**Table tennis serving robot with folding catch net**

**Who and why**
- Club players and families who train alone. They want steady serves without picking up balls: returns must go back into play by themselves.
- Middle-priced product, 4,000 a year.

**Where it works**
- At the end of a standard table: 2,740 × 1,525 mm, 760 mm high, top 15 to 25 mm thick. The table must not be marked.
- Dry indoor rooms.
- Standard balls, 40 mm and 2.7 g.

**Serving**
- 30 to 70 balls a minute, adjustable.
- Ball speed up to 15 m/s.
- Topspin, backspin, sidespin or no spin.
- Automatic sweep over the table's full width, from 0.4 m beyond the net to the far end.
- Height of throw set by hand; the setting holds against 1 N m.
- A jammed ball should clear without the player walking over.

**Catching**
- Catches returns over at least 1.3 m of the table's end.
- At least 0.5 m high above the table at the middle.
- Keeps 100 balls in play.

**Storage and handling**
- Folded, it stands by itself within 400 mm wide, 350 mm deep and 950 mm high.
- At most 6.5 kg without balls, control box and adapter.
- One person sets it up and folds it without tools.

**Power and control**
- Runs from an outside 12 V, 4 A mains adapter.
- A separate control box, developed elsewhere, sets speed, spin, rate and sweep. It needs 5 V and a serial line by cable.

**Open**
- Processes, materials and suppliers are free.

## Design

**Hanging 1.5 m of catcher on a table edge**

The catcher has to be wide in use and narrow in the cupboard, so I settle that first. A floor stand would keep the load off the table. But my base sits with the table top 204 mm above its feet, so a stand must lift it 556 mm. On top of an 830 mm folded height that breaks the 950 limit unless the stand telescopes or comes off, and it needs a wide foot under a 1.5 m span. I hang the robot on the table instead.

A single trough 1.3 m long cannot be stored in 950 mm. Two troughs, pivoted 112 mm either side of the middle, stand upright when folded and swing down when open. Their tips then stand 746 mm from the middle, a span of 1,492 mm. Each strap sits in a pocket that locks it upright; a 23 mm lift frees it to swing 85 degrees. Open, the troughs still fall 3 degrees toward the well. Three steel tubes carry the net, and the cloth draws the outer two apart as the troughs go down.

The mount is a 72 mm tongue on the table and two sprung legs under it. A screw clamp would also hold, but has to be set for each table and can mark it. The leg tips rest 13 mm under the tongue's rubber pad, so tops of 15 to 25 mm spring them open by 2 to 12 mm. With 100 balls the robot weighs about 5.8 kg, or 57 N. Its centre is near the middle of the base, 144 mm behind the table's edge: 8.2 N m. With the legs swung out their tips stand 141 mm in from the edge, so they carry 58 N, 29 N each. At a lever of 168 mm that is 4.9 N m in a 7 mm rod, about 145 MPa. Thick tops add spring load; I estimate up to 300 MPa. Cold-drawn bright C45 rod yields at 500 MPa or more, so it takes that. The plate is glass-filled nylon, with ribs that tie the tongue to the leg sockets.

**From the well to the wheels**

A hopper above the head would feed by gravity, but the player would have to refill it. I collect the balls low and push them up. The well slopes 6 degrees inward and 5 degrees forward, because I expect the hung robot to lean back about 3. A funnel leads to a three-fingered wheel at height 95, which pushes a queue of balls up a 43 mm channel to the bore at 461. That outlet is 257 mm above the table, a natural stroke height.

The worm gear motor turns at 60 rpm. Through 24 and 48 teeth the wheel makes 30 rpm, which is 90 pockets a minute. The balls' weight hardly counts: nine balls of 2.7 g on a 30.5 mm radius need 0.007 N m. Friction in the queue, pressed against the spring that holds back the foremost ball, counts far more. I estimate 0.32 N m at the ends of pan and pitch. The motor gives 2 × 0.28 = 0.56 N m before gear loss, and I count on 0.5. The worm holds the queue when it stops. A shunt senses a jam and the bridge turns the wheel back a quarter turn.

**Speed, spin and aim**

One wheel against a fixed pad is cheaper, but ties spin to speed and cannot throw a plain ball. I use two opposed wheels, each with its own motor. At 45 mm diameter, 15 m/s needs 6,370 rpm; the motors idle at 9,500, a rim speed of 22 m/s, so they drive directly. The gap is 37 mm, and each 9 mm sponge tyre gives 1.5. The motors lie on opposite sides of the wheels, so the head is two boxes set diagonally.

Grip is tighter than speed. A ball at 15 m/s carries 0.30 J and touches the tyres over 22 mm: 14 N of thrust, 7 N a tyre. I estimate the squeeze at 12 N peak and 8 N mean, so friction must reach about 0.85.

Sidespin comes from rolling the head about the bore, 90 degrees each way, with a sprung ball clicking every 45. Pitch runs from 20 down to 30 up. The head's 0.4 kg, 63 mm ahead of that axis, makes 0.25 N m. To hold 1 N m, the thumb screw at 17 mm radius needs 59 N of friction. Both faces of the cheek rub, so at 0.2 it must clamp with about 150 N.

For pan, the target spot lies 1,370 + 400 + 144 = 1,914 mm ahead and 762 aside: 21.7 degrees. I give 25 each way. A standard servo drives a sector at 2:1. Swinging 0.4 kg at 87 mm up to 170 degrees a second in 0.1 s takes 0.09 N m, against 0.6 steady.

**What 4,000 a year pays for**

Moulds pay for the large shells. Panels, well, troughs, column and head are ABS, with draft, rounded inside corners and edges leaning 3 degrees where mould halves shut along an opening. Mount, pan bracket, collar and net hub are glass-filled nylon for stiffness. The channel cover is dark polycarbonate, so a ball stuck behind it shows only once the cover is off. Acetal gears run against nylon pinions. The motor bracket and hanger bar, one each, are laser cut; motor plates and roll keepers, two each, are blanked. Motors, servo, bushes, sockets and mesh are bought.

**Wires and the order of building**

The board sits in the column's foot. Two wheels at 0.8 A, the feed at 0.3 and the servo at about 0.7 draw 2.6 A of the 4; soft starts keep the wheels' 4.3 A stall current away at starting, but for a blocked wheel the board still lacks a limit of 2 A for the two together. Servo and head leads rise behind the ball channel. The head cable leaves through a grommet laid in an open notch, so its plug passes no hole, then hangs in a loop for pan, pitch and roll.

The head is built first and hung in its bracket. The column gets its feed and board, and the guide halves close round the bracket's pins. The rear cover closes over plugged leads. The column then drops onto two bolts with wing nuts; mount, troughs and net follow. For service, four screws free the channel cover and two wing nuts the whole column.

**Against the brief**

The higher hinge and the wheels' current limit asked for below are not yet in the model that follows, which can't be released without them, nor before the buyer has settled how sidespin is set.

- Folded size: about 340 × 300 × 830 mm, on its own feet, within 400 × 350 × 950. Met.
- Mass: estimated at 5.5 kg of the 6.5 allowed. Met on paper; to be weighed.
- Catching width: met for balls in flight, with 1,492 mm against 1,300, unless one strikes the throwing head and bounces back. Missed for balls that only trickle off: beyond about 340 mm from the middle the trough's rim stands above the table, by 21 mm at the tip. That is the price of the 3 degree fall. The mount and its ears also stop slow balls over the middle 128 mm. The hinge must sit 25 mm higher on the base, with the front panel raised as much behind the mount plate, so that the rims lie below the table top and 1,492 − 128 = 1,364 mm takes slow balls too. That lowers outlet and net by as much; the legs must be reshaped with a shorter reach to swing past the head, and their strength and that of the longer ears have to be worked out.
- Net height at the middle: about 620 mm above the table, 595 with the higher hinge, where 500 is asked. Met; it drops toward the sides.
- 100 balls: one layer of 6 by 13 in each trough already makes 156. Met for room; that they all run down to the wheel without bridging is to be tested.
- Rate: 90 pockets a minute, of which I expect nine in ten to fill, about 80 balls. For 30 the board must slow the motor to about 22 rpm. To be tested at both ends.
- Jams: I expect about one ball in a hundred to catch and one turn back to free it. To be tested; after three tries the feed stops and the player must walk over. That misses the need, so if it happens in the test the fingers or the stripper must be reshaped.
- 15 m/s: the motors have the speed, 9,500 rpm against 6,370; the grip is to be tested, and if the tyres slip the gap must be narrowed.
- Spin: two wheel speeds and the roll joint give all four kinds. Met, but setting them all from the control box is missed: for sidespin the player rolls the head by hand. A question for the buyer: will that do, or is a second servo worth its cost and weight?
- Sweep: 25 degrees against 21.7. Met.
- Pitch holding 1 N m: to be tested with a hand-tightened screw.
- Table tops 15 to 25 mm: the legs span them. Stress and creep in the nylon mount have to be worked out; stress, lean and marks are to be tested on both.
- Setting up without tools: met, as all that moves is swung, lifted or pulled by hand. Whether one person can hang 5.5 kg against the sprung legs is to be tried. Pitch can be set only once the net is open, because the folded end net lies on the head.
- Adapter: 2.6 A in use; about 3.5 A of 4 with the feed stalled at 1 A and the 5 V converter at its full 2 A. A wheel blocked at full speed would alone draw 4.3 A for the half second before the controller stops it. That is too much: missed until the board gets a limit that holds the two wheels together to 2 A. With the rest that makes 2 + 1 + 0.9 = 3.9 A, so near 4 that the tolerances of limit and converter have to be worked out; whether the adapter then rides through a blocked wheel is to be tested, and how fast the wheels recover after each ball.
- Control box: a four-pin socket carries 5 V and the serial line. Met.
- Dry rooms: nothing is sealed, which suits them and nowhere else.
- Price: not costed; moulds, parts and assembly have to be before release.

design.py (build123d, millimetres) builds the pieces and their assembly, and ends with product, the parts list, where each made piece names the folder of its shop programs. Its other words: bodies: what moves as one, the first standing still; joins: how the copies of a body hold; joints: a tree, each at 0 in the pose drawn; stops: copies that meet at the end of a range; couples: gears, screws, belts and cables; followers: pushed along until they touch; springs: their two ends; cables: drawn only; order: each copy with the way it comes from, and how far; show: about six seconds of the product at work; slings: cloth or cord fast to two bodies; yearly: how many are made in a year; spec: the ratings, loads, sizes and flows of such a product; drives: what moves each axis; tools: tool points with their payload. Part 1 of 4:

FILE: design.py
"""Table tennis serving robot in its folding catch net, standing folded."""

import functools
import math

from build123d import *


# Mouldings and their screws
DRAFT = 1
FINE_DRAFT = 0.6  # ribs, bosses and bores
SHUT_DRAFT = 3  # edges of the openings along which a mould's halves shut
CORNER, ROOT = 0.5, 0.25  # inside radii as parts of the wall: between walls, and at ribs and bosses
BOSS_D, PILOT_D, CLEAR_D = 6.5, 2.3, 3.2  # for 2.9 tapping screws
BIG_BOSS_D, BIG_PILOT_D, BIG_CLEAR_D = 7, 2.8, 3.9  # for 3.5 tapping screws
SINK_D, SINK_OUT, SINK_FLOOR, SINK_PILOT = 6, 9.6, 2, 1.2  # screw well and its seat on the boss

# Base: two panels and the well between them
BASE_HALF = 135  # half the depth
BASE_WALL = 3
PANEL_DEEP = 15
PANEL_H, PANEL_CORNER, SIDE_LEAN = 191, 33, 3.5
FOOT_OUT, FOOT_IN = 157.5, 146
ARCH_X, ARCH_H = 127, 31
BEVEL_W, BEVEL_DEEP, PANEL_BLEND = 7, 5, 1.5
EAR_IN, EAR_OUT, EAR_TOP = 46, 64, 217
POCKET_DEEP, POCKET_PLAY = 9, 0.3
RECESS_HALF, RECESS_SIDE, RECESS_LOW, RECESS_DEEP = 47, 155, 143, 10
GROOVE_X, GROOVE_HALF, GROOVE_DEEP, GROOVE_END = 32, 14, 9, 55
WINDOW_W, WINDOW_H, SOCKET_Z = 88, 40, 68  # opening for the sockets
WELL_HALF = BASE_HALF - PANEL_DEEP
WELL_OUT, WELL_END, PIT_HALF, PIT_EDGE = 155.5, 2.4, 57, 103
WELL_SLOPE, WELL_FALL = 6, 5  # toward the middle, and toward the front by more than the hung robot leans back
FUNNEL_HALF, FUNNEL_LOW, FUNNEL_EDGE, FUNNEL_FLARE = 100, 82, 93, 25  # its wide end, at the front panel
BUTTRESS_LOW, BUTTRESS_TOP = 60, 186  # carries the table mount's load into the well
BUTTRESS_PLANS = [(BUTTRESS_LOW, 116, 42), (BUTTRESS_TOP, 80, 15)]  # height, half width and depth
EAR_X, EAR_SCREW_Z, LUG_HALF, RIB_T = (EAR_IN + EAR_OUT) / 2, 196, 7.5, 2.2
FRONT_SCREWS, REAR_PANEL_SCREWS = [(80, 48), (132, 84)], [(66, 40), (66, 104), (132, 104)]
WELL_HIGH, WEB_T, WEB_DRAFT = 130, 4, 0.5  # above the banks; the webs under them, at their root
WEB_X, WEB_ROOT = PIT_HALF + 2.6, 1.2  # each web runs on as the outer face of the pit's wall
ACCESS_D, SPIGOT_D, SPIGOT_H = 9, 11, 2  # holes for the driver, and the rings that locate the panels
RECESS_RIBS, REAR_RIBS_X, REAR_RIBS_Z = (14, 38), (11, 33, 60, 72), (96, 112, 128, 165)
DAM_X, DAM_LOW, DAM_H, DAM_T, DAM_GUIDE = 134, 125, 59, 2.5, 30

# Troughs
PIVOT_X, PIVOT_Z = 112, 175
TROUGH_LEAN, TROUGH_SWING, TROUGH_LIFT = 2, 85, 23  # open, a trough still falls 3 degrees toward the well
STRAP_W, STRAP_WEB, STRAP_RIM, STRAP_PROUD = 35, 3.3, 2.5, 4.5
SLEEVE_D, SLEEVE_L, SLEEVE_SUNK, PIVOT_WALL = 10, 5, 2.2, 3.8
WAVE_GAP = 0.8  # set by the lock nut, so that a lifted trough stays up and still slides by hand
STRAP_IN = BASE_HALF - POCKET_DEEP
TROUGH_HALF = STRAP_IN + STRAP_WEB
TROUGH_MOUTH, TROUGH_END, TROUGH_DEEP = 53, 624, 70  # from the centre of the strap's round end
FLOOR_SWEEP, FLOOR_CROWN, FLOOR_CORNER = 5400, 830, 20  # radii along, across and at the walls
TROUGH_DRAFT, END_DRAFT, TIP_CORNER = 4, 32, 30
FLANGE_W, FLANGE_LIP, LIP_T, LIP_BLEND = 12, 5, 2, 0.8
GUSSET_L, BEAD_L, BEAD_H = 34, 7, 2.5
SPOUT_L, SPOUT_HALF = 14, 105  # carries the balls over to the well
RIVETS = [100 + 125 * k for k in range(5)]  # along the flange
RIVET_Y, END_RIVET_X, END_RIVETS = TROUGH_HALF + 5, TROUGH_END + 5, (-85, 0, 85)

# Table mount, for tops 15 to 25 thick
HINGE_Y, HINGE_Z, HINGE_D, HINGE_L, HINGE_CHAMFER = -127, 208, 6, 127, 0.5
HINGE_BORE = HINGE_D + 0.2  # the pin is pushed in by hand
CLIP_X, CLIP_D, CLIP_T, CLIP_GROOVE = 50.1, 4, 0.7, 0.75  # grooves to DIN 6799
MOUNT_HALF, MOUNT_LOW, MOUNT_TOP, MOUNT_T = 44, 5, 48, 3
MOUNT_FACE = BASE_HALF - RECESS_DEEP + HINGE_Y + 4  # ahead of the pin; swung down it lies on the recess
KNUCKLE_HALF, KNUCKLE_R, KNUCKLE_GAP_X, KNUCKLE_GAP = 28, 7, 11.5, 2.5
TONGUE_L, TONGUE_T, TONGUE_NOSE, PAD_T = 72, 3.6, 17, 2
BRACE_DEEP, BRACE_T, BRACE_TIES = 11, 2.4, (19, 44)  # ribs behind the plate tie the tongue to the legs' sockets
TABLE_STOP, TABLE_STOP_L = 17, 30  # the tongue's ribs meet the table's edge and keep it clear of the troughs' rims
LEG_X, LEG_D, LEG_BACK, LEG_SWING = 31, 7, 6, 25
LEG_SEAT, LEG_PIN_Z, BRAKE_Z = 7.5, 12, 41  # above the hinge pin
LEG_RISE, LEG_BEND = 126, 30
LEG_RUN, LEG_DROP, LEG_HOOK = 108, 128, 62  # the tips stand 13 under the pad, and spring to a thicker top
LEG_PIN_D, LEG_PIN_L = 3, 16
TIP_WALL, TIP_L = 2, 18

# Net arms and net
ARM_D, ARM_WALL, ARM_L, ARM_HOLES, ARM_HOLE_D = 12, 1, 680, (10, 40), 4.2
ARM_X, ARM_Z, ARM_SWING, MID_ARM_Z = 22, 140, 45, 150  # pivots
NET_TAUT = 42  # from this swing of a trough on, the net draws its side arm out
ARM_Y = BASE_HALF + ARM_D / 2
HUB_LOW, HUB_TOP, HUB_WALL, HUB_TAIL = 126, 189, 3, 13
NET_T, NET_LOW, OUTER_LOW, NET_FOLD, BINDING_W = 0.6, 226, 260, 1.5, 15
MESH_PITCH, MESH_HOLE = 16, 12
SWAG_Z, SWAG_FRONT, SWAG_REAR = 574, -110, 95  # where a folded end net turns at the bottom of its swag
SLEEVE_TOP, SLEEVE_CORNER, SLEEVE_BOLT = 808, 1, 660
SKIRT_HALF, SKIRT_SEAM, SKIRT_TOP, SKIRT_RIVETS, SKIRT_RIVET_IN = 88, 48, 238, (46, 82), 7  # closes the net's foot to the rear panel

# Column; its own z runs toward the player from the back of the ball channel
BALL_D, CHANNEL = 40, 43
COLUMN_Y, COLUMN_WALL, COLUMN_TOP, NECK_HALF = 69.5, 2.5, 421, 25
FOOT_HALF, FOOT_LOW, FOOT_SHOULDER, NECK_LOW = 55, 40, 190, 222
PICKUP_Z, ORBIT_R, EXIT_ANGLE = 95, 30.5, 45
ROOM_R = ORBIT_R + CHANNEL / 2
SWERVE_R = ORBIT_R * math.cos(math.radians(EXIT_ANGLE)) / (1 - math.cos(math.radians(EXIT_ANGLE)))
LIP_Y = COLUMN_Y - CHANNEL / 2 - 0.2  # where the well's funnel meets the wheel's room
FINGER_Z, FINGER_T, FINGERS, STRIPPER_GAP = 25, 3, 3, 7.5  # the fingers run ahead of the balls' centres and draw them in
FINGER_ROOT, FINGER_W, FINGER_KNEE, FINGER_TIP, KNOB_R = 10, 4, 27, (35, 5.5), 3
INTAKE_FROM, INTAKE_TO, INTAKE_R = 160, 46, 22  # the cover is open from the left, round the bottom, to the exit
BEARING_D, BEARING_TOP, BUSH_D, BUSH_FLANGE = 16, 15.5, 10, 2
SHAFT_D, SHAFT_FLAT, END_PLAY = 6, 2.5, 0.2  # each flat lies this far from the axis
COVER_SCREWS, COVER_LUG_W, COVER_LUG_OUT = [(-34, 151), (34, 151), (-31, 205), (31, 205)], 9, 5
REAR_SCREWS = [(-44, 64), (44, 64), (0, 203), (0, 300), (0, 390)]
REAR_DATUM, REAR_FLOAT = REAR_SCREWS[2], 0.7  # this well locates the cover; the others are slots toward it, with this much more room each way
REAR_BOSS_H, REAR_DEEP, SOCKET_DEEP, DUCT_DEEP = 9, 47, 42, 18.5
SOCKET_X = 26
GRID, GRID_W, GRID_H = [230 + 44 * k for k in range(4)], 1.5, 2  # ribs across the channel cover
COVER_BLEND = 2
CHEEK_LOW, CHEEK_PLAY, COVER_TOP = 397, 0.3, 412.5  # the column's top is closed at the sides; the cover's tongue ends in the guide
NECK_SCREWS, NECK_SCREW_Z, NECK_BOSS_D, NECK_CHAMFER = (31, 64), 415.5, 8, 0.8  # hold the ball guide
DUCT_GROMMET_Z, DUCT_GROMMET_DEEP = 368, 9
FEED_MODULE, FEED_GEAR_TEETH, FEED_PINION_TEETH, FEED_ANGLE, GEAR_W = 1, 48, 24, 135, 8
GEAR_HUB, PINION_HUB, PINION_Z, BACKLASH = 4, 2.5, 5.8, 0.3
GATE_PAD, GATE_PAD_D = (10, 0), 3  # on the feed gear's web: its gate lies outside the bush's flange
BRACKET_T, BRACKET_Z = 1.5, -17.5
BRACKET_SCREWS = [(-47, 110), (-47, 152), (-3.5, 152)]
FEED_HOLES = [(x, y) for x in (-9, 9) for y in (-8, 25)]  # M3 pattern of the 46 x 32 worm gearbox
STIR_D, STIR_WIRE, STIR_L, STIR_COILS = 7, 0.9, 64, 53
STIR_R, STIR_SPLAY, STIR_HUB, STIR_PEG = 10.5, 19, 6.5, 6  # the peg stands in line with a finger, out of the balls' way
STIR_GRIP = 0.2  # the coils open by this as they are twisted onto their pegs
BOARD_X, BOARD_Z, BOARD_W, BOARD_L, BOARD_T = 27, 146, 44, 84, 1.6
BOARD_HOLES = [(x, y) for x in (-18, 18) for y in (-20, 38)]
BOARD_PLUGS = {"power": (9, -36), "control": (-9, -36), "feed": (16, 25), "head": (-6, 36), "servo": (8, 37)}
HANGER_Z, HANGER_X, HANGER_H, HANGER_T, HANGER_SCREWS = 160, 76, 28, 3, (-45, 0, 45)

# Ball guide and pan drive; the pan axis is the z axis
BORE_Z, BORE_D, SHELL_WALL = 461, 44, 2
GUIDE_HALF, GUIDE_LOW = 32, 409
GUIDE_FRONT, GUIDE_MOUTH, GUIDE_REAR, ELBOW_R = -13, 6, 92, 40
YOKE_HALF, YOKE_H, YOKE_T, YOKE_BACK = 31.5, 32, 3, 9
PAN_POSE = 3
PAN_PIN, PAN_KEY, PAN_SWING, PAN_PLAY = 10, 7, 25, 0.3
DECK_LOW, DECK_T = BORE_Z + YOKE_H + PAN_PLAY, 3
GUIDE_SCREWS = [(14, 419), (48, 484), (82, 445)]
HOOD_HALF, HOOD_LOW = 36, 494
HOOD_FRONT, HOOD_REAR, HOOD_TOP, HOOD_DRAFT = -18, 96, 547, 1.5
HOOD_BROW, HOOD_RIDGE = 500, 5  # its front slopes back between these, clear of the head at full pitch
HOOD_SCREWS, HOOD_SCREW_Z = (22, 76), 503
PAN_MODULE, SECTOR_TEETH, PAN_PINION_TEETH = 1.25, 34, 17
SECTOR_Z, SECTOR_W, SERVO_Z = 497.3, 7, 517
SPLINE_D, SPLINE_ROOT, SPLINE_TEETH, SPLINE_L = 5.9, 5.4, 25, 3.5  # the standard 25T servo spline
SERVO_Y = PAN_MODULE * (SECTOR_TEETH + PAN_PINION_TEETH) / 2
SERVO_HOLES = [(x, y) for x in (-34.85, 14.65) for y in (-5, 5)]  # standard servo, 49.5 x 10

# Pitch and roll
PITCH_OFF, PITCH_DOWN, PITCH_UP, CLAMP_R = 24, 20, 30, 17
RAIL_W, RAIL_SLOT, COLLAR_BROW, TRUNNION_L = 3, 11.5, 6, 3
COLLAR_L, COLLAR_WALL, ROLL_FLANGE_R, ROLL_FLANGE_T = 36, 2.5, 34, 3
SPIGOT_L, ROLL_SWING, ROLL_STEP = 8, 90, 45
STOP_R, STOP_W, STOP_ANGLE, STOP_HALF = 33, 3.5, 27, 8
DETENT_R, DETENT_BALL, NOTCH_D = 30.5, 4, 3
DETENT_SPRING_D, DETENT_WIRE, DETENT_SPRING_L, DETENT_FREE = 3.8, 0.5, 9, 12.5
KEEPER_R, KEEPER_ANGLES, KEEPER_T, KEEPER_LIFT = 40, (25, 65), 1.5, 3.3

# Head; its own z runs out of the bore from the plane of the wheel axles
HEAD_HALF = 27  # half the depth
BOX_IN, BOX_OUT, BOX_LOW, BOX_TOP, BARREL_R, HEAD_DRAFT = 13, 57.5, 5, 70, 29, 1.5
FACE_WALL, COVER_INSET, COVER_T, COVER_SUNK = 2.5, 3.5, 1, 0.6
RING_D, RING_H, RING_FACE, RING_SEAT = 57, 6, 2, 49.5
WHEEL_D, WHEEL_W, WHEEL_GAP = 45, 14, 37
TYRE_T = 9  # sponge rubber; a ball squeezes each tyre by a sixth
WHEEL_OFF = (WHEEL_D + WHEEL_GAP) / 2
MOTOR_D, MOTOR_SHAFT, MOTOR_BOSS, MOTOR_HOLES, MOTOR_X = 27.7, 2.3, 10, (-8, 8), 11.5  # size 385
PLATE_T, PLATE_W, CRADLE_X = 1.5, 28, 38
ADAPTER_AF, ADAPTER_L, ADAPTER_TAP, ADAPTER_END = 7, 15, 6, 6.5
HEAD_SCREWS = [(28, 60.5), (47, 18)]
PLUG_D, GROMMET_X = 16, 37
GROMMET_D, GROMMET_LIP, HEAD_CABLE_D = 8, 1.8, 4
LEAF_ANGLE, LEAF_R, LEAF_Z, LEAF_T, LEAF_W, LEAF_BEND = 30, 33, -3, 0.2, 6, 1.5
LEAF_PATH = [(37, 0), (25.5, 0), (16.4, -16), (20.2, -19.5)]  # radius and depth from its seat
LEAD_D, LEAD_RIB_T, LEAD_RIB_H, LEAD_RIB_FROM, LEAD_RIB_TO = 1.3, 1.4, 5, 236, 305  # a rib pinches the lower motor's leads to the barrel, past the tyre
HEAD_FLOOR, REAR_WAIST_D = HEAD_HALF - FACE_WALL, BORE_D - 0.2  # each shell's bore is narrowest at its floor
WHEEL_Y = -PITCH_OFF - COLLAR_L - HEAD_HALF

ADD, CUT, KEEP = Mode.ADD, Mode.SUBTRACT, Mode.INTERSECT
UP = (Align.CENTER, Align.CENTER, Align.MIN)
DOWN = (Align.CENTER, Align.CENTER, Align.MAX)
SIDES = (1, -1)


# ---------------------------------------------------------------- sketches and features


def sin(angle):
    return math.sin(math.radians(angle))


def cos(angle):
    return math.cos(math.radians(angle))


def tan(angle):
    return math.tan(math.radians(angle))


def polar(radius, angle, about=(0, 0)):
    return about[0] + radius * cos(angle), about[1] + radius * sin(angle)


def both_sides(*half):
    """The corners of a right half, then their mirror images."""
    return [*half, *[(-x, *rest) for x, *rest in reversed(half)]]


def outline(*corners):
    """A polygon from corners (x, y) or (x, y, radius)."""
    with BuildSketch() as sketch:
        Polygon(*[corner[:2] for corner in corners], align=None)
        for x, y, *radius in corners:
            if radius and radius[0]:
                fillet(sketch.vertices().sort_by_distance((x, y, 0))[0], radius[0])
    return sketch.sketch


def rectangle(x0, x1, y0, y1, radius=0):
    return outline((x0, y0, radius), (x1, y0, radius), (x1, y1, radius), (x0, y1, radius))


def grown(sketch, amount, kind=Kind.INTERSECTION):
    with BuildSketch() as result:
        add(sketch)
        if amount:
            offset(amount=amount, kind=kind)
    return result.sketch


def arc_band(r0, r1, start, end, about=(0, 0)):
    """Part of a ring, from angle to angle."""
    with BuildSketch() as band:
        with BuildLine():
            for radius in (r0, r1):
                CenterArc(about, radius, start, end - start)
            for angle in (start, end):
                Line(polar(r0, angle, about), polar(r1, angle, about))
        make_face()
    return band.sketch


def drawn(sketch, z0, z1, draft=0, on=Plane.XY):
    """The solid of a sketch that lies at z0 and narrows by the draft on its way to z1."""
    with BuildPart() as solid:
        extrude(sketch, abs(z1 - z0), taper=draft)
    shape = solid.part if (solid.part.center().Z > 0) == (z1 > z0) else solid.part.mirror(Plane.XY)
    return shape.moved(on.location * Pos(0, 0, z0))


def draw(sketch, z0, z1, draft=0, mode=ADD, on=Plane.XY):
    add(drawn(sketch, z0, z1, draft, on), mode=mode)


def pin(at, z0, z1, d, draft=0, on=Plane.XY):
    """A round solid from z0 to z1, d across at z1 and wider at z0 by the draft."""
    base = Plane((*at, z0), z_dir=(0, 0, z1 - z0))
    length = abs(z1 - z0)
    shape = Solid.make_cone(d / 2 + length * tan(draft), d / 2, length, base) if draft else Solid.make_cylinder(d / 2, length, base)
    return shape.moved(on.location)


def posts(places, z0, z1, d, draft=FINE_DRAFT, on=Plane.XY):
    add([pin(at, z0, z1, d, draft, on) for at in places])


def holes(places, z0, z1, d, draft=0, on=Plane.XY):
    add([pin(at, z0, z1, d, draft, on) for at in places], mode=CUT)


def pilots(places, mouth, floor, d=PILOT_D, on=Plane.XY):
    """Cored holes for tapping screws, d across at the mouth."""
    holes(places, mouth, floor, d - 2 * abs(floor - mouth) * tan(FINE_DRAFT), FINE_DRAFT, on)


def bosses(places, root, tip, d=BOSS_D, pilot=PILOT_D, on=Plane.XY):
    """Screw bosses, cored down to their root."""
    posts(places, root, tip, d, on=on)
    pilots(places, tip, root, pilot, on)


def long_pin(at, z0, z1, d, draft=0, toward=None):
    """A pin that is drawn out into a slot toward another place."""
    if toward in (None, at):
        return pin(at, z0, z1, d, draft)
    with BuildSketch() as slot:
        with Locations(Location(at, math.degrees(math.atan2(toward[1] - at[1], toward[0] - at[0])))):
            SlotCenterToCenter(2 * REAR_FLOAT, d + 2 * abs(z1 - z0) * tan(draft))
    return drawn(slot.sketch, z0, z1, draft)


def screw_wells(places, face, wall, parting, toward=None):
    """Wells from the outer face to the parting; each sits on the tip of a boss."""
    way = math.copysign(1, face - parting)
    seat = parting + way * (SINK_PILOT + SINK_FLOOR)
    for at in places:
        add(long_pin(at, face - way * wall / 2, parting, SINK_OUT, FINE_DRAFT, toward))
        add(long_pin(at, face + way, seat, SINK_D, FINE_DRAFT, toward), mode=CUT)
        add(long_pin(at, parting, parting + way * SINK_PILOT, BOSS_D + 0.2, 0, toward), mode=CUT)
        add(long_pin(at, parting, seat, CLEAR_D, 0, toward), mode=CUT)


def inside_corners(body, *levels, turn=45):
    """The sharp inside edges of a part: all of them, or those that lie flat at these heights."""
    sides, corners = {}, ShapeList()
    for face in body.faces():
        for edge in face.edges():
            sides.setdefault(edge, []).append(face)
    for edge, faces in sides.items():
        if len(faces) == 2 and (not levels or any(all(abs((edge @ u).Z - z) < 0.01 for u in (0, 0.5, 1)) for z in levels)):
            first, second = (face.normal_at(edge @ 0.5) for face in faces)
            if first.get_angle(second) > turn and first.cross(second).dot(edge % 0.5) < 0:
                corners.append(edge)
    return corners


def boss_roots(body, level):
    """The rings in which free-standing bosses meet the floor at this height."""
    return [edge for edge in inside_corners(body, level) if edge.is_closed and edge.length > math.pi * BOSS_D]


def shaft_flat(side, play=0):
    return rectangle(side * (SHAFT_FLAT + play), side * SHAFT_D, -SHAFT_D, SHAFT_D)


def d_bore(play, flats=SIDES):
    """Bore for a 6 mm shaft with flats toward +x and -x."""
    with BuildSketch() as bore:
        Circle(SHAFT_D / 2 + play)
        add([shaft_flat(side, play) for side in flats], mode=CUT)
    return bore.sketch


def gear_outline(module, teeth, phase=0):
    """Involute teeth of 20 degrees, the first at the angle phase."""
    pitch_r = module * teeth / 2
    base_r, root_r, tip_r = pitch_r * cos(20), pitch_r - 1.25 * module, pitch_r + module
    start_r = max(base_r, root_r)

    def half_tooth(radius):
        pressure = math.acos(base_r / radius)
        return math.degrees((math.pi * module - BACKLASH) / (4 * pitch_r) + tan(20) - math.radians(20) - math.tan(pressure) + pressure)

    flank = [(r, half_tooth(r)) for r in (start_r, (2 * start_r + tip_r) / 3, tip_r)]
    edges = []
    for k in range(teeth):
        middle = phase + 360 * k / teeth
        for side in SIDES:
            edges.append(Edge.make_three_point_arc(*[polar(r, middle + side * a) for r, a in flank]))
            if start_r > root_r:
                edges.append(Edge.make_line(*[polar(r, middle + side * flank[0][1]) for r in (root_r, start_r)]))
        edges.append(Edge.make_line(*[polar(tip_r, middle + side * flank[2][1]) for side in SIDES]))
        edges.append(Edge.make_line(polar(root_r, middle + flank[0][1]), polar(root_r, middle + 360 / teeth - flank[0][1])))
    with BuildSketch() as gear:
        make_face(edges)
    return gear.sketch


def along_x(side):
    """A plane whose normal is side * x and whose y is y."""
    return Plane((0, 0, 0), x_dir=(0, 0, -side), z_dir=(side, 0, 0))


def along_y(side):
    """A plane whose normal is side * y and whose x is x."""
    return Plane((0, 0, 0), x_dir=(1, 0, 0), z_dir=(0, side, 0))


# ---------------------------------------------------------------- base

FRONT_BOSSES, REAR_BOSSES, EAR_BOSSES = ([(side * x, z) for side in SIDES for x, z in half] for half in (FRONT_SCREWS, REAR_PANEL_SCREWS, [(EAR_X, EAR_SCREW_Z)]))
SKIN = PANEL_DEEP - BASE_WALL  # the inner face of a panel
ARM_BOLTS = [(-ARM_X, ARM_Z), (ARM_X, ARM_Z), *[(0, MID_ARM_Z + at - ARM_HOLES[0]) for at in ARM_HOLES]]
PIVOTS = [(side * PIVOT_X, PIVOT_Z) for side in SIDES]


def strap_pocket(side, grow):
    """The pocket that locks the upright strap, and the ledge that carries it when swung out."""
    half, upright = STRAP_W / 2 + POCKET_PLAY + grow, 90 - TROUGH_LEAN
    with BuildSketch() as pocket:
        with Locations(Location(PIVOTS[0], upright) * Pos(25 - TROUGH_LIFT, 0)):
            SlotCenterToCenter(50, 2 * half)
        with Locations(Location(PIVOTS[0], upright - TROUGH_SWING) * Pos(0, -STRAP_W / 2 - grow)):
            Rectangle(60, 60, align=Align.MIN)
    return grown(pocket.sketch if side > 0 else pocket.sketch.mirror(Plane.YZ), 0)


def mount_recess(grow):
    """Takes the mount plate when it is swung down."""
    half, side = RECESS_HALF + grow, RECESS_SIDE - grow / 2
    with BuildSketch() as recess:
        with BuildLine():
            arc = ThreePointArc((-half, side), (0, RECESS_LOW - grow), (half, side))
            Polyline(arc @ 1, (half, EAR_TOP + 5), (-half, EAR_TOP + 5), arc @ 0)
        make_face()
    return recess.sketch


def panel_body(front, inset=0):
    """A panel's outer form, or the room behind its skin. The face looks along +z."""
    ears = [(EAR_OUT, PANEL_H, 10), (EAR_OUT, EAR_TOP, 5), (EAR_IN, EAR_TOP), (EAR_IN, PANEL_H)]
    shoulder = (FOOT_OUT - PANEL_H * tan(SIDE_LEAN), PANEL_H, PANEL_CORNER)
    edge = outline(*both_sides((ARCH_X, ARCH_H), (FOOT_IN, 0), (FOOT_OUT, 0), shoulder, *(ears if front else [])))
    face = PANEL_DEEP - inset
    with BuildPart() as body:
        draw(grown(edge, -inset, Kind.ARC), -1 if inset else 0, face, DRAFT)
        for side in SIDES:
            slant = Plane((side * FOOT_OUT, 0, PANEL_DEEP), x_dir=(side, side * side * tan(SIDE_LEAN), 0), z_dir=(side * tan(SIDE_LEAN), -1, 0))
            bevel = outline((-2 * BEVEL_W, side * BEVEL_DEEP), (BEVEL_W, -2 * side * BEVEL_DEEP), (BEVEL_W, side * BEVEL_DEEP))
            draw(grown(bevel, inset), 10, -PIVOT_Z, mode=CUT, on=slant)
            draw(strap_pocket(side, inset), PANEL_DEEP + 1, face - POCKET_DEEP, FINE_DRAFT, CUT)
        if front:
            draw(mount_recess(inset), PANEL_DEEP + 1, face - RECESS_DEEP, DRAFT, CUT)
            radius = (GROOVE_HALF**2 + GROOVE_DEEP**2) / (2 * GROOVE_DEEP)
            for side in SIDES:  # grooves for the legs
                axis = Plane((side * GROOVE_X, GROOVE_END + GROOVE_HALF, PANEL_DEEP - GROOVE_DEEP + radius), x_dir=(0, 0, 1), z_dir=(0, 1, 0))
                r = radius + inset
                with BuildSketch(axis * Plane.XZ.location):
                    with BuildLine():
                        nose = CenterArc((0, 0), r, -90, 90)
                        Polyline(nose @ 1, (r, RECESS_SIDE - GROOVE_END), (0, RECESS_SIDE - GROOVE_END), nose @ 0)
                    make_face()
                revolve(axis=Axis(axis.origin, axis.z_dir), mode=CUT)
        else:
            window = rectangle(-WINDOW_W / 2, WINDOW_W / 2, SOCKET_Z - WINDOW_H / 2, SOCKET_Z + WINDOW_H / 2, 6)
            draw(grown(window, inset), PANEL_DEEP + 1, -2, DRAFT, CUT)
        if not inset:  # blends round the face, its pockets and grooves, and over the shoulders
            fillet(body.faces().sort_by(Axis.Z)[-1].edges(), PANEL_BLEND)
            floors = body.edges().filter_by_position(Axis.Z, face - POCKET_DEEP - 0.01, face - POCKET_DEEP + 0.01)
            fillet([edge for edge in floors if edge.center().Y > PIVOT_Z and abs(edge.center().X) > PIVOT_X - STRAP_W / 2], PANEL_BLEND)
    return body.part


def panel(front):
    floor, room = PANEL_DEEP - POCKET_DEEP, panel_body(front, BASE_WALL)
    with BuildPart() as part:
        add(panel_body(front))
        add(room, mode=CUT)
        corners = [edge for edge in inside_corners(part) if room.distance_to(edge @ 0.5) < 0.01]
        fillet([edge for edge in corners if abs(edge.center().X) > EAR_OUT or edge.center().Z > SKIN - 0.1], CORNER * BASE_WALL)
        for side in SIDES:  # guides of the ball dams
            x, half = side * DAM_X, DAM_T / 2 + 0.15
            guide = [(half + 2, DAM_GUIDE), (half, DAM_GUIDE), (half, 0), (-half, 0), (-half, DAM_GUIDE), (-half - 2, DAM_GUIDE), (-half - 2, -2), (half + 2, -2)]
            draw(outline(*[(x + u, DAM_LOW + v) for u, v in guide]), SKIN + 1, -5, FINE_DRAFT)
        posts(PIVOTS, floor - 1, floor - PIVOT_WALL, SLEEVE_D + 5)
        holes(PIVOTS, floor, floor - SLEEVE_SUNK, SLEEVE_D + 0.1)
        holes(PIVOTS, floor, 0, 5.3)
    return part.part


def upright_rib(x, low, high):
    return rectangle(x - RIB_T / 2, x + RIB_T / 2, low, high)


def make_front_panel():
    with BuildPart() as part:
        add(panel(True))
        for side in SIDES:  # ribs that bear on the well's buttress
            draw(upright_rib(side * EAR_X, ARCH_H + 1.5, EAR_SCREW_Z), SKIN + 1, 0, FINE_DRAFT)
            for x in RECESS_RIBS:
                draw(upright_rib(side * x, RECESS_SIDE - 2, BUTTRESS_TOP), SKIN - RECESS_DEEP + 1, 0, FINE_DRAFT)
        posts(FRONT_BOSSES + EAR_BOSSES, SKIN + 1, 0, BIG_BOSS_D)
        fillet([edge for edge in inside_corners(part, SKIN) if edge.center().Y < DAM_LOW - 5 or abs(edge.center().X) < EAR_OUT], ROOT * BASE_WALL)
        pilots(FRONT_BOSSES + EAR_BOSSES, 0, SKIN, BIG_PILOT_D)
        holes([(HINGE_Y + WELL_HALF, HINGE_Z)], -EAR_OUT - 1, EAR_OUT + 1, HINGE_BORE, on=along_x(1))
    return part.part


PANEL_TOP = Plane((0, PANEL_H, 0), x_dir=(1, 0, 0), z_dir=(0, 1, tan(DRAFT)))  # the rear panel's upper face, which has the draft
SKIRT_HOLES = [(side * x, -SKIRT_RIVET_IN) for side in SIDES for x in SKIRT_RIVETS]


def make_rear_panel():
    seats = [(side * HANGER_X, HANGER_Z) for side in SIDES]
    seat, top = COLUMN_Y + REAR_DEEP + HANGER_T - WELL_HALF, PANEL_H - 1.5
    with BuildPart() as part:
        add(panel(False))
        for x in (side * x for side in SIDES for x in REAR_RIBS_X):  # the grid that carries the net arms
            draw(upright_rib(x, ARCH_H + 1.5 if abs(x) > WINDOW_W / 2 else SOCKET_Z + WINDOW_H / 2 + 1.5, top), SKIN + 1, 0, FINE_DRAFT)
        for z in REAR_RIBS_Z:
            draw(rectangle(-REAR_RIBS_X[-1], REAR_RIBS_X[-1], z - RIB_T / 2, z + RIB_T / 2), SKIN + 1, 0, FINE_DRAFT)
        fillet([edge for edge in inside_corners(part) if abs(edge.center().X) < HANGER_X], ROOT * BASE_WALL)
        posts(REAR_BOSSES, SKIN + 1, SKIN - SPIGOT_H, SPIGOT_D)
        holes(REAR_BOSSES, SKIN - SPIGOT_H, SKIN, BIG_BOSS_D + 0.3)
        holes(REAR_BOSSES, SKIN, PANEL_DEEP, BIG_CLEAR_D)
        posts(seats, PANEL_DEEP - 1, seat, 14)
        holes(seats, seat, PANEL_DEEP - 4, 8, FINE_DRAFT)
        for x, z in seats:  # square holes for the carriage bolts
            draw(rectangle(x - 2.7, x + 2.7, z - 2.7, z + 2.7), PANEL_DEEP, PANEL_DEEP - 4, mode=CUT)
        holes(ARM_BOLTS, PANEL_DEEP, 0, 4.3)
        holes(SKIRT_HOLES, PANEL_H, PANEL_H - BASE_WALL - 0.5, CLEAR_D, on=along_y(1))
    return part.part


def end_wall(z, inset=BASE_WALL):
    """The thickness of the well's flat ends, whose draft is all inside."""
    return WELL_END * inset / BASE_WALL + (z - ARCH_H) * tan(FINE_DRAFT) if inset else 0


def funnel(inset=0):
    """The hollow that leads from the whole front of the well down to the pickup wheel."""
    with BuildPart() as hollow:
        for y, half, low, edge in ((LIP_Y, ROOM_R, PICKUP_Z - ROOM_R, PICKUP_Z), (-WELL_HALF, FUNNEL_HALF, FUNNEL_LOW, FUNNEL_EDGE)):
            radius = (half**2 + (edge - low) ** 2) / (2 * (edge - low))
            spread = min(math.degrees(math.acos((radius - edge + low) / radius)), 90 - FUNNEL_FLARE / 2)
            with BuildSketch(Plane.XZ.offset(-y)):
                with BuildLine():
                    x, z = polar(radius + inset, 270 + spread, (0, low + radius))
                    ThreePointArc((-x, z), (0, low - inset), (x, z))
                    Polyline(*both_sides((x, z), (x + (WELL_HIGH - z) * tan(FUNNEL_FLARE if y > 0 else 90 - FUNNEL_FLARE), WELL_HIGH)))
                make_face()
        loft(ruled=True)
    return hollow.part


def buttress(inset=0):
    """Stands behind the mount's recess; its slanted flanks shed the balls."""
    with BuildPart() as tower:
        for z, half, deep in BUTTRESS_PLANS:
            half, front, back = half - inset / cos(45), -WELL_HALF - 1, deep - inset - WELL_HALF
            with BuildSketch(Plane.XY.offset(z - inset)):
                add(outline(*both_sides((half - front - WELL_HALF, front), (half - back - WELL_HALF, back, 12 - inset))))
        loft(ruled=True)
    return tower.part


def well_body(inset=0):
    """The well's outer form, or the room under it."""
    slope = Plane((PIT_HALF, 0, PIT_EDGE - inset), z_dir=(-tan(WELL_SLOPE), -tan(WELL_FALL), 1))
    floor, lean = ARCH_H + BASE_WALL, (WELL_HIGH - ARCH_H - BASE_WALL) * tan(FINE_DRAFT) + inset
    with BuildPart() as body:
        flank = [(WELL_OUT - inset - (z - ARCH_H) * tan(SIDE_LEAN), z) for z in (ARCH_H, WELL_HIGH)]
        draw(outline((0, ARCH_H), *flank, (0, WELL_HIGH)), -WELL_HALF, WELL_HALF, on=along_y(-1))
        split(bisect_by=slope, keep=Keep.BOTTOM)
        mirror(about=Plane.YZ)
        add(funnel(inset), mode=CUT)
        draw(rectangle(-PIT_HALF - lean, PIT_HALF + lean, LIP_Y - lean, BASE_HALF), WELL_HIGH, floor - inset, FINE_DRAFT, CUT)  # the pit, in which the column stands
        add(buttress(inset))
        for side in SIDES:
            split(bisect_by=Plane((0, side * (WELL_HALF - end_wall(ARCH_H, inset)), ARCH_H), z_dir=(0, side, tan(FINE_DRAFT) if inset else 0)), keep=Keep.BOTTOM)
    return body.part


def make_well():
    floor, front, rear = ARCH_H + BASE_WALL, along_y(-1), along_y(1)
    with BuildPart() as room:
        add(well_body(BASE_WALL))
        for x in (side * WEB_X for side in SIDES):  # webs carry the buttress back to the walls of the pit
            draw(rectangle(x - WEB_T / 2, x + WEB_T / 2, -BASE_HALF, BASE_HALF), BUTTRESS_TOP, ARCH_H, WEB_DRAFT, CUT)
    with BuildPart() as well:
        add(well_body())
        fillet([edge for edge in well.edges() if abs(edge.center().X) > DAM_X and edge.length > WELL_HALF and edge.center().Z > floor], 1.5)
        fillet([edge for edge in inside_corners(well) if edge.center().Z < PICKUP_Z + 1], CORNER * BASE_WALL)  # the pit, and the foot of the buttress
        add(room.part, mode=CUT)
        fillet([edge for edge in inside_corners(well, turn=30) if abs(edge.center().X) > WEB_X and (edge.length > 14 or edge.center().Z > WELL_HIGH)], CORNER * BASE_WALL)  # under the banks
        fillet([edge for edge in inside_corners(well) if abs(edge.center().X) < WEB_X and room.part.distance_to(edge @ 0.5) < 0.01], WEB_ROOT)  # between the webs
        for x, z in EAR_BOSSES:  # a lug behind each ear
            deep, inner = BUTTRESS_PLANS[-1][2] - 1, LUG_HALF - WELL_END
            draw(rectangle(x - LUG_HALF, x + LUG_HALF, -WELL_HALF - 1, deep - WELL_HALF), BUTTRESS_TOP, z + 5, FINE_DRAFT)
            draw(rectangle(x - inner, x + inner, BASE_WALL - WELL_HALF, 0), z + 5, BUTTRESS_TOP, FINE_DRAFT, CUT)
        split(bisect_by=front.offset(WELL_HALF), keep=Keep.BOTTOM)
        fillet([edge for edge in inside_corners(well) if edge.center().Z > BUTTRESS_TOP - 0.1 and edge.length > BASE_WALL], ROOT * BASE_WALL)
        for y in (COLUMN_Y - 2.2, COLUMN_Y + COLUMN_WALL + 0.2):  # slot for the column's tab
            draw(rectangle(-24, 24, y, y + 2), floor, floor + 4, DRAFT)
        fillet([edge for edge in inside_corners(well, floor) if not COLUMN_Y - 1 < edge.center().Y < COLUMN_Y + COLUMN_WALL + 1], ROOT * BASE_WALL)
        posts(FRONT_BOSSES, WELL_HALF, WELL_HALF + SPIGOT_H, SPIGOT_D, on=front)
        holes(FRONT_BOSSES, WELL_HALF + SPIGOT_H, WELL_HALF, BIG_BOSS_D + 0.3, on=front)
        holes(FRONT_BOSSES + EAR_BOSSES, WELL_HALF, WELL_HALF - 3.6, BIG_CLEAR_D, on=front)
        holes([(x, -z) for x, z in FRONT_BOSSES], WELL_HALF, WELL_HALF - 3.6, ACCESS_D, on=rear)
        bosses([(x, -z) for x, z in REAR_BOSSES], WELL_HALF, WELL_HALF + SKIN, BIG_BOSS_D, BIG_PILOT_D, rear)
        fillet([edge for edge in inside_corners(well) if edge.center().Y > WELL_HALF - 0.1 and edge.length > math.pi * BIG_BOSS_D], ROOT * BASE_WALL)
    return well.part


def make_ball_dam():  # keeps the balls in the well while the troughs are up
    half = WELL_HALF - 0.5
    with BuildPart() as dam:
        draw(outline(*both_sides((half, 0, 1), (half, DAM_H, 10))), 0, DAM_T)
        holes([(0, DAM_H / 2)], 0, DAM_T, BALL_D + 1)  # finger hole and ball gauge
    return dam.part


# ---------------------------------------------------------------- troughs


def trough_body(inset=0, start=TROUGH_MOUTH - SPOUT_L):
    """The trough's outer form, or the room inside it: x along it, z from the rim to the floor."""
    low, high = (-1 if inset > 0 else 0), TROUGH_DEEP + 5
    with BuildPart() as floor:
        with BuildSketch(Plane.YZ.offset(TROUGH_MOUTH)):
            with Locations((0, TROUGH_DEEP - FLOOR_CROWN)):
                Circle(FLOOR_CROWN - inset)
            add(rectangle(-150, 150, -20, high), mode=KEEP)
        axle = Axis((TROUGH_MOUTH, 0, TROUGH_DEEP - FLOOR_SWEEP), (0, 1, 0))
        revolve(axis=axle, revolution_arc=8)
    with BuildPart() as body:
        for z in (low, high):
            half = TROUGH_HALF - inset - z * tan(TROUGH_DRAFT)
            with BuildSketch(Plane.XY.offset(z)):
                add(rectangle(start, TROUGH_END - inset / cos(END_DRAFT) - z * tan(END_DRAFT), -half, half))
        loft(ruled=True)
        fillet([edge for edge in body.edges() if edge.center().X > TROUGH_END / 1.5 and low + 1 < edge.center().Z < high - 1], TIP_CORNER - inset)
        add(floor.part.rotate(axle, -0.5), mode=KEEP)
        crown = max(body.faces(), key=lambda face: face.center().Z)
        fillet([edge for edge in crown.edges() if edge.center().X > TROUGH_MOUTH], FLOOR_CORNER - inset)
    return body.part


MOUTH_PLANE = Plane((TROUGH_MOUTH, 0, 0), z_dir=(1, 0, -tan(TROUGH_LEAN)))


def strap_plane(side):
    """The strap's inner face, which has the draft; the sketch's y runs along the strap's width."""
    return Plane((0, side * (STRAP_IN + STRAP_W / 2 * tan(FINE_DRAFT)), STRAP_W / 2), x_dir=(1, 0, 0), z_dir=(0, side, -tan(FINE_DRAFT)))


def strap_outline(end, inset=0):
    half = STRAP_W / 2 - inset
    with BuildSketch() as strap:
        Circle(half)
        add(rectangle(0, end, -half, half))
    return strap.sketch


def gusset(side, inset=0):
    """The facet that leads a strap into the trough's wall, or the hollow behind it."""
    root, low = TROUGH_MOUTH + BASE_WALL - 1, -1 if inset else 1
    corners = [(root + inset / 2, low), (root + GUSSET_L - inset, low), (root + 0.7 * inset, STRAP_W - 0.2 - 2 * inset)]
    ramp = Plane((root, side * (TROUGH_HALF + STRAP_PROUD - 0.6 - inset), 0), z_dir=((STRAP_PROUD - 1) / GUSSET_L, side, tan(DRAFT)))
    with BuildPart() as facet:
        draw(outline(*[(x, -side * z) for x, z in corners]), STRAP_IN + 0.6 - 2 * inset, TROUGH_HALF + STRAP_PROUD, on=along_y(side))
        split(bisect_by=ramp, keep=Keep.BOTTOM)
    return facet.part


def spout():
    """The floor, carried on past the mouth."""
    root = TROUGH_MOUTH + TROUGH_DEEP * tan(TROUGH_LEAN)
    with BuildSketch() as plan:
        with BuildLine():
            arc = ThreePointArc((root - 1, -SPOUT_HALF), (root - SPOUT_L, 0), (root - 1, SPOUT_HALF))
            Polyline(arc @ 1, (root + 1, SPOUT_HALF), (root + 1, -SPOUT_HALF), arc @ 0)
        make_face()
    with BuildPart() as lip:
        add(trough_body())
        add(trough_body(BASE_WALL), mode=CUT)
        draw(plan.sketch, TROUGH_DEEP - FLOOR_CORNER, TROUGH_DEEP + 1, DRAFT, KEEP)
    return lip.part


def make_trough():
    out, end = TROUGH_HALF + FLANGE_W, TROUGH_END + FLANGE_W
    rim = outline((TROUGH_MOUTH - 5, -out), (end, -out, TIP_CORNER + FLANGE_W), (end, out, TIP_CORNER + FLANGE_W), (TROUGH_MOUTH - 5, out))
    with BuildPart() as bead:
        add(trough_body(-BEAD_H))
        split(bisect_by=Plane((TROUGH_MOUTH + BEAD_L, 0, 0), z_dir=(1, 0, tan(FINE_DRAFT))), keep=Keep.BOTTOM)
        split(bisect_by=MOUTH_PLANE, keep=Keep.TOP)
    with BuildPart() as trough:
        draw(rim, 0, FLANGE_LIP, DRAFT)
        draw(grown(rim, -LIP_T), FLANGE_LIP, BASE_WALL, DRAFT, CUT)
        add(body := trough_body())
        split(bisect_by=MOUTH_PLANE, keep=Keep.TOP)
        fillet([edge for edge in inside_corners(trough, BASE_WALL) if body.distance_to(edge @ 0.5) < 0.01], CORNER * BASE_WALL)  # the flange's root
        fillet(inside_corners(trough, BASE_WALL), ROOT * BASE_WALL)  # and its lip's
        add(bead.part)
        add(trough_body(BASE_WALL), mode=CUT)
        fillet([edge for edge in trough.edges().filter_by_position(Axis.Z, FLANGE_LIP - 0.01, FLANGE_LIP + 0.01) if edge.length > FLANGE_W], LIP_BLEND)
        add(spout())
        for side in SIDES:
            on, web = strap_plane(side), STRAP_WEB - STRAP_W * tan(FINE_DRAFT)
            root = TROUGH_MOUTH + BASE_WALL
            with BuildPart(mode=Mode.PRIVATE) as strap:
                draw(strap_outline(root, 0.05), 0, web + STRAP_PROUD, DRAFT, on=on)
                draw(strap_outline(TROUGH_MOUTH, STRAP_RIM), web + STRAP_PROUD, web, DRAFT, CUT, on)
                fillet(inside_corners(strap), ROOT * BASE_WALL)
                fillet([edge for edge in strap.faces().sort_by(Axis(on.origin, on.z_dir))[-1].edges() if edge.center().X < TROUGH_MOUTH - 1], LIP_BLEND)
                with BuildSketch(on):
                    with Locations((TROUGH_LIFT / 2, 0)):
                        SlotCenterToCenter(TROUGH_LIFT - 0.4, SLEEVE_D + 0.4)
                extrude(amount=STRAP_WEB, mode=CUT)
            add([strap.part, gusset(side)])
            add(gusset(side, BASE_WALL), mode=CUT)
            holes([(x, side * RIVET_Y) for x in RIVETS], 0, FLANGE_LIP, CLEAR_D)
        holes([(END_RIVET_X, y) for y in END_RIVETS], 0, FLANGE_LIP, CLEAR_D)
    return trough.part


# ---------------------------------------------------------------- table mount

TONGUE_TOP = TONGUE_T / 2


def tongue_outline(inset=0, start=0):
    """Seen from above the folded mount; y runs away from the hinge pin."""
    return outline(*both_sides((KNUCKLE_HALF - 1 - inset, start), (TONGUE_NOSE - inset, TONGUE_L - inset, TONGUE_NOSE - inset - 1)))

def make_mount_plate():
    """Origin on the hinge pin, y up the plate, z out of its face."""
    back, heel = MOUNT_FACE - MOUNT_T, PANEL_H - HINGE_Z
    socket_low, socket_r = LEG_PIN_Z + LEG_PIN_D / 2, LEG_D / 2 + 3
    thin = TONGUE_L * tan(FINE_DRAFT)
    with BuildPart() as tongue:  # lies on the table
        draw(outline((0, -TONGUE_TOP), (TONGUE_L, thin - TONGUE_TOP), (TONGUE_L, TONGUE_TOP - thin), (0, TONGUE_TOP)), -MOUNT_HALF, MOUNT_HALF, on=along_x(1))
        for x in (-18, 0, 18):  # ribs; their heels stand on the front panel when it is folded
            brace = [(TABLE_STOP, 0), (TABLE_STOP, TABLE_STOP_L), (BRACE_DEEP, BRACE_TIES[-1] - BRACE_T), (BRACE_DEEP, BRACE_TIES[-1]), (0, BRACE_TIES[-1])]
            rib = [(0, heel), (7, heel + 0.1), (TONGUE_L - 8 - abs(x), 0), *brace]
            with BuildPart(mode=Mode.PRIVATE) as web:
                draw(outline(*rib), x - 2, x + 2, on=along_x(1))
                draw(rectangle(x - 1.5, x + 1.5, heel - 5, MOUNT_TOP), 0, -TONGUE_L, FINE_DRAFT, KEEP)
            add(web.part)
        draw(tongue_outline(), -MOUNT_TOP, MOUNT_TOP, mode=KEEP, on=along_y(1))
    with BuildPart() as plate:
        draw(outline(*both_sides((KNUCKLE_HALF - 0.5, 0), (KNUCKLE_HALF - 0.5, MOUNT_LOW), (MOUNT_HALF, MOUNT_LOW), (MOUNT_HALF, MOUNT_TOP, 1.5))), back, MOUNT_FACE)
        posts([(0, 0)], -KNUCKLE_HALF, KNUCKLE_HALF, 2 * KNUCKLE_R, 0, along_x(1))
        add(tongue.part)
        for y in BRACE_TIES:  # from socket to socket
            draw(rectangle(-LEG_X, LEG_X, y - BRACE_T / 2, y + BRACE_T / 2), back, -BRACE_DEEP, FINE_DRAFT)
        for side in SIDES:
            x = side * LEG_X
            with BuildPart(mode=Mode.PRIVATE) as socket:
                flare = (LEG_BACK + socket_r) * tan(2)
                section = outline((x - socket_r - flare, -back - 0.5), (x + socket_r + flare, -back - 0.5), (x + socket_r, LEG_BACK + socket_r, socket_r - 0.5), (x - socket_r, LEG_BACK + socket_r, socket_r - 0.5))
                draw(section, socket_low, MOUNT_TOP, on=along_y(1))
            add(socket.part)
        fillet([edge for edge in inside_corners(plate, back) if edge.center().Y > socket_low + 1 and abs(edge.center().X) > LEG_X], CORNER * MOUNT_T)
        behind = [edge for edge in inside_corners(plate) if edge.center().Z < back + 0.1 and abs(edge.center().X) < LEG_X - LEG_D / 2]
        fillet([edge for edge in behind if edge.length > 6 or edge.center().Y > socket_low + 1], ROOT * MOUNT_T)
        for side in SIDES:
            x = side * LEG_X
            holes([(x, LEG_BACK)], MOUNT_TOP, socket_low, LEG_D + 0.2, on=along_y(1))
            draw(rectangle(x - socket_r, x + socket_r, MOUNT_LOW, LEG_SEAT), back, -LEG_BACK - LEG_D / 2, FINE_DRAFT)  # seat of the leg
            for way, angle in ((-side, 0), (side, LEG_SWING)):  # stops for its cross pin
                near, far = LEG_D / 2 + 0.5, LEG_PIN_L / 2
                face = Plane((x, 0, LEG_PIN_D / 2 / cos(angle) - LEG_BACK), z_dir=(-way * sin(angle), 0, cos(angle)))
                stop = drawn(rectangle(x + way * near, x + way * far, LEG_SEAT - 1, socket_low + 1), back + 0.5, -LEG_BACK, FINE_DRAFT)
                add(stop.split(face, Keep.TOP))
            holes([(x, BRAKE_Z)], MOUNT_FACE, -LEG_BACK, 5)
            gap = side * KNUCKLE_GAP_X
            draw(rectangle(gap - KNUCKLE_GAP / 2, gap + KNUCKLE_GAP / 2, -KNUCKLE_R - 1, MOUNT_LOW), KNUCKLE_R + 1, 0, FINE_DRAFT, CUT)
        holes([(0, 0)], -MOUNT_HALF, MOUNT_HALF, HINGE_BORE, on=along_x(1))
        for side in SIDES:
            holes([(0, 0)], KNUCKLE_HALF, KNUCKLE_HALF - HINGE_CHAMFER, HINGE_BORE, 45, along_x(side))
    return plate.part


def pad_outline():
    return tongue_outline(3, TABLE_STOP + 1)


def make_tongue_pad():
    with BuildPart() as pad:
        draw(pad_outline(), 0, PAD_T)
    return pad.part


def make_hinge_pin():
    with BuildPart() as part:
        Cylinder(HINGE_D / 2, HINGE_L)
        chamfer(part.edges().filter_by(GeomType.CIRCLE), HINGE_CHAMFER)
        for side in SIDES:
            with BuildSketch(Plane.XY.offset(side * CLIP_X)):
                Circle(HINGE_D)
                Circle(CLIP_D / 2, mode=CUT)
            extrude(amount=side * CLIP_GROOVE, mode=CUT)
    return part.part


LEG_END = (LEG_RUN + LEG_DROP * cos(LEG_HOOK), LEG_RISE - LEG_DROP * sin(LEG_HOOK))


def make_leg():
    with BuildPart() as leg:
        with BuildLine(Plane.YZ):
            FilletPolyline((0, 0), (0, LEG_RISE), (LEG_RUN, LEG_RISE), LEG_END, radius=LEG_BEND)
        with BuildSketch():
            Circle(LEG_D / 2)
        sweep()
        holes([(LEG_SEAT - LEG_PIN_Z, 0)], -LEG_D, LEG_D, LEG_PIN_D, on=along_x(1))
    return leg.part


def make_leg_tip():
    with BuildPart() as tip:
        posts([(0, 0)], TIP_WALL - TIP_L, TIP_WALL + 1, LEG_D + 2 * TIP_WALL - 0.4)
        fillet(tip.edges().sort_by(Axis.Z)[-1], 3)
        holes([(0, 0)], TIP_WALL - TIP_L, 0, LEG_D - 0.2)
    return tip.part


# ---------------------------------------------------------------- net


def hub_room(grow=0):
    """The fan in which the side arms swing; its slanted sides are their outer stops."""
    x, z = polar(ARM_D / 2, -ARM_SWING, (ARM_X, ARM_Z))
    reach = lambda height: x + (height - z) * tan(ARM_SWING)
    tail = ARM_X + HUB_TAIL
    return grown(outline(*both_sides((tail, HUB_LOW, 6), (tail, z + (tail - x) / tan(ARM_SWING)), (reach(HUB_TOP + 10), HUB_TOP + 10))), grow)


def hub_trim():
    """Ends the fan at its open top and at its corners."""
    return drawn(rectangle(-ARM_X - 56, ARM_X + 56, 0, HUB_TOP), 0, ARM_D + HUB_WALL, SHUT_DRAFT)


def make_net_hub():
    with BuildPart() as hub:
        draw(hub_room(HUB_WALL), 0, ARM_D + HUB_WALL, DRAFT)
        add(hub_trim(), mode=KEEP)
        draw(hub_room(ARM_D / 2 * tan(DRAFT)), 0, ARM_D, DRAFT, CUT)
        fillet(inside_corners(hub, ARM_D), CORNER * HUB_WALL)
        for side in SIDES:  # ribs that hold the middle arm and stop the side arms upright
            for x in (ARM_D / 2, ARM_X - ARM_D / 2 - 2):
                draw(rectangle(side * (x - 0.05), side * (x + 2.05), ARM_Z + 12, HUB_TOP - 2), ARM_D + 0.5, 0.5, FINE_DRAFT)
        fillet(inside_corners(hub, ARM_D), ROOT * HUB_WALL)
        holes(ARM_BOLTS, ARM_D, ARM_D + HUB_WALL, 4.3)
    return hub.part


def make_net_arm():
    with BuildPart() as arm:
        with BuildSketch():
            Circle(ARM_D / 2)
            Circle(ARM_D / 2 - ARM_WALL, mode=CUT)
        extrude(amount=ARM_L)
        holes([(0, -z) for z in ARM_HOLES], -ARM_D, ARM_D, ARM_HOLE_D, on=along_y(1))
        holes([(0, -SLEEVE_BOLT)], -ARM_D, ARM_D, CLEAR_D, on=along_y(1))
    return arm.part


SLEEVE_R, SEAM_GAP, EYE_D = ARM_D / 2 + 0.05, 0.1, 3.5
SLEEVE_FLAT = SLEEVE_R - SLEEVE_CORNER  # the sides that the hems are sewn to
SLEEVE_EYE = ARM_Z - ARM_HOLES[0] + SLEEVE_BOLT - NET_LOW


def make_net_sleeve():
    with BuildPart() as sleeve:
        with BuildSketch():
            for grow, mode in ((NET_T, ADD), (0, CUT)):
                half, corner = SLEEVE_R + grow, SLEEVE_CORNER + grow
                Circle(half, mode=mode)
                add(outline(*both_sides((half, 0), (half, -half, corner))), mode=mode)
            with Locations((SLEEVE_R, -SLEEVE_FLAT / 2)):
                Rectangle(2, SEAM_GAP, mode=CUT)  # its seam
        extrude(amount=SLEEVE_TOP - NET_LOW)
        holes([(0, -SLEEVE_EYE)], -ARM_D, ARM_D, EYE_D, on=along_y(1))
    return sleeve.part


def rim_x(z):
    """The middle of the cloth that lies on the right trough's rim."""
    return PIVOT_X + (z - PIVOT_Z) * tan(TROUGH_LEAN) - (STRAP_W + NET_T) / 2 / cos(TROUGH_LEAN)


def pleats(low, outer, inner, *heads):
    """Half turns to the left and to the right, which fan out from the foot to their heads."""
    return [(180 * (-1) ** k, NET_FOLD, (inner if k % 2 else outer, low), head) for k, head in enumerate(heads)]


def rim_fold(*heights):
    """The quarter turn onto the trough's rim."""
    return -90, NET_FOLD, *[(rim_x(z) - NET_FOLD / cos(TROUGH_LEAN), z) for z in heights]


# A net panel runs from hem to hem through its folds: (angle, radius, foot, head) of the line where each fold begins.
# The two points are (x or y, z) in the sheet that leads to the fold. The binding lies along the heads.
HEM_X, SEAM_Y, PLEAT_TOP = SLEEVE_R + 1.5 * NET_T, TROUGH_HALF + 0.3, 790
INNER_Y = ARM_Y - HEM_X - 10 * NET_FOLD  # the foremost of its six plies; the last lies on the side arm's sleeve
INNER_NET = (Plane((HEM_X, 0, 0), x_dir=(0, -1, 0), z_dir=(-1, 0, 0)), (ARM_Y, NET_LOW), (ARM_Y, 828), [
    (90, NET_FOLD, (INNER_Y + NET_FOLD, NET_LOW), (INNER_Y + NET_FOLD, 828)),
    (0, 0, (27, NET_LOW), (27, PLEAT_TOP)),
    *pleats(NET_LOW, SKIRT_SEAM, SKIRT_SEAM - 1, (100, 755), (14, PLEAT_TOP), (106, 785), (32, 770), (108, PLEAT_TOP)),
], (ARM_X - SLEEVE_FLAT, NET_LOW), (ARM_X - SLEEVE_FLAT, 780))
OUTER_HEM, OUTER_Y = Plane((ARM_X + HEM_X, 0, 0), x_dir=(0, 1, 0), z_dir=(1, 0, 0)), ARM_Y - SLEEVE_FLAT
OUTER_NET = (OUTER_HEM, (OUTER_Y, OUTER_LOW), (OUTER_Y, PLEAT_TOP), [
    (-90, NET_FOLD, (ARM_Y - NET_FOLD, OUTER_LOW), (ARM_Y - NET_FOLD, PLEAT_TOP)),
    *pleats(OUTER_LOW, 72, 52, (104, 770), (34, 770), (108, 800), (34, 765), (106, 790), (34, 765)),
    rim_fold(OUTER_LOW, 770),
], (SEAM_Y, OUTER_LOW), (SEAM_Y, 758))
# The outer net's foot is gathered onto an elastic, which lies taut along the rear panel and the strap when the net is open.
FOOT_ELASTIC = (OUTER_HEM, (OUTER_Y, NET_LOW), (OUTER_Y, OUTER_LOW), [
    *[(angle, NET_FOLD, (across, NET_LOW), (across, OUTER_LOW)) for angle, across in ((-90, ARM_Y - NET_FOLD), (90, 60), (-90, ARM_Y + 7 * NET_FOLD))],
    rim_fold(NET_LOW, OUTER_LOW),
], (SEAM_Y, NET_LOW), (SEAM_Y, OUTER_LOW))
END_Z, END_FRONT = 787, -TROUGH_HALF - FLANGE_W
END_NET = (Plane((rim_x(0), 0, 0), x_dir=(0, 1, 0), z_dir=(-1, 0, tan(TROUGH_LEAN))), (SEAM_Y, END_Z), (END_FRONT, END_Z), [
    (0, 0, (SEAM_Y, 735), (END_FRONT, 735)),
    (TROUGH_LEAN - 180, (rim_x(SWAG_Z) - ARM_X - HEM_X) / (1 + cos(TROUGH_LEAN)), (SWAG_REAR, SWAG_Z), (SWAG_FRONT, SWAG_Z)),
    (0, 0, (INNER_Y - 3, PLEAT_TOP + 3), (SWAG_REAR, 825)),
], (ARM_Y, PLEAT_TOP + 3), (ARM_Y, 815))
NETS = {"Inner": INNER_NET, "Outer": OUTER_NET, "End": END_NET, "Elastic": FOOT_ELASTIC}
RIM_RIVETS = [*[(x, -RIVET_Y) for x in RIVETS], *[(END_RIVET_X, y) for y in END_RIVETS], (RIVETS[-1], RIVET_Y)]


def net_sheets(frame, foot, head, folds, last_foot, last_head):
    """Each flat sheet of a panel as (its frame, its four corners there, the fold that ends it).
    All frames see the same flat pattern, so the corners also give the cloth as it is cut."""

    def flat(across, z):
        normal, origin = frame.z_dir, frame.origin
        if abs(normal.X) > abs(normal.Y):
            point = (origin.X - (normal.Y * (across - origin.Y) + normal.Z * (z - origin.Z)) / normal.X, across, z)
        else:
            point = (across, origin.Y - (normal.X * (across - origin.X) + normal.Z * (z - origin.Z)) / normal.Y, z)
        return frame.to_local_coords(Vector(point))

    start, sheets = [flat(*foot), flat(*head)], []
    for angle, radius, foot, head in folds:
        foot, head = flat(*foot), flat(*head)
        sheets.append((frame, [start[0], foot, head, start[1]], (angle, radius) if angle else None))
        up = (head - foot).normalized()
        allowance = Vector(up.Y, -up.X) * radius * math.radians(abs(angle))
        roll = Axis(frame.from_local_coords(foot - Vector(0, 0, math.copysign(radius, angle))), frame.from_local_coords(up) - frame.origin)
        turned = Location(Plane(roll.position, z_dir=roll.direction))
        frame = Plane(turned * Rot(0, 0, angle) * turned.inverse() * frame.location * Pos(-allowance))
        start = [foot + allowance, head + allowance]
    return [*sheets, (frame, [start[0], flat(*last_foot), flat(*last_head), start[1]], None)]


def net_part(panel_sizes, binding):
    """The sheets of a panel's binding, or of its mesh."""
    sheets = []
    for frame, (first_foot, foot, head, first_head), fold in net_sheets(*panel_sizes):
        first_seam, seam = (top + (low - top).normalized() * BINDING_W for low, top in ((first_foot, first_head), (foot, head)))
        sheets.append((frame, [first_seam, seam, head, first_head] if binding else [first_foot, foot, seam, first_seam], fold))
    return sheets
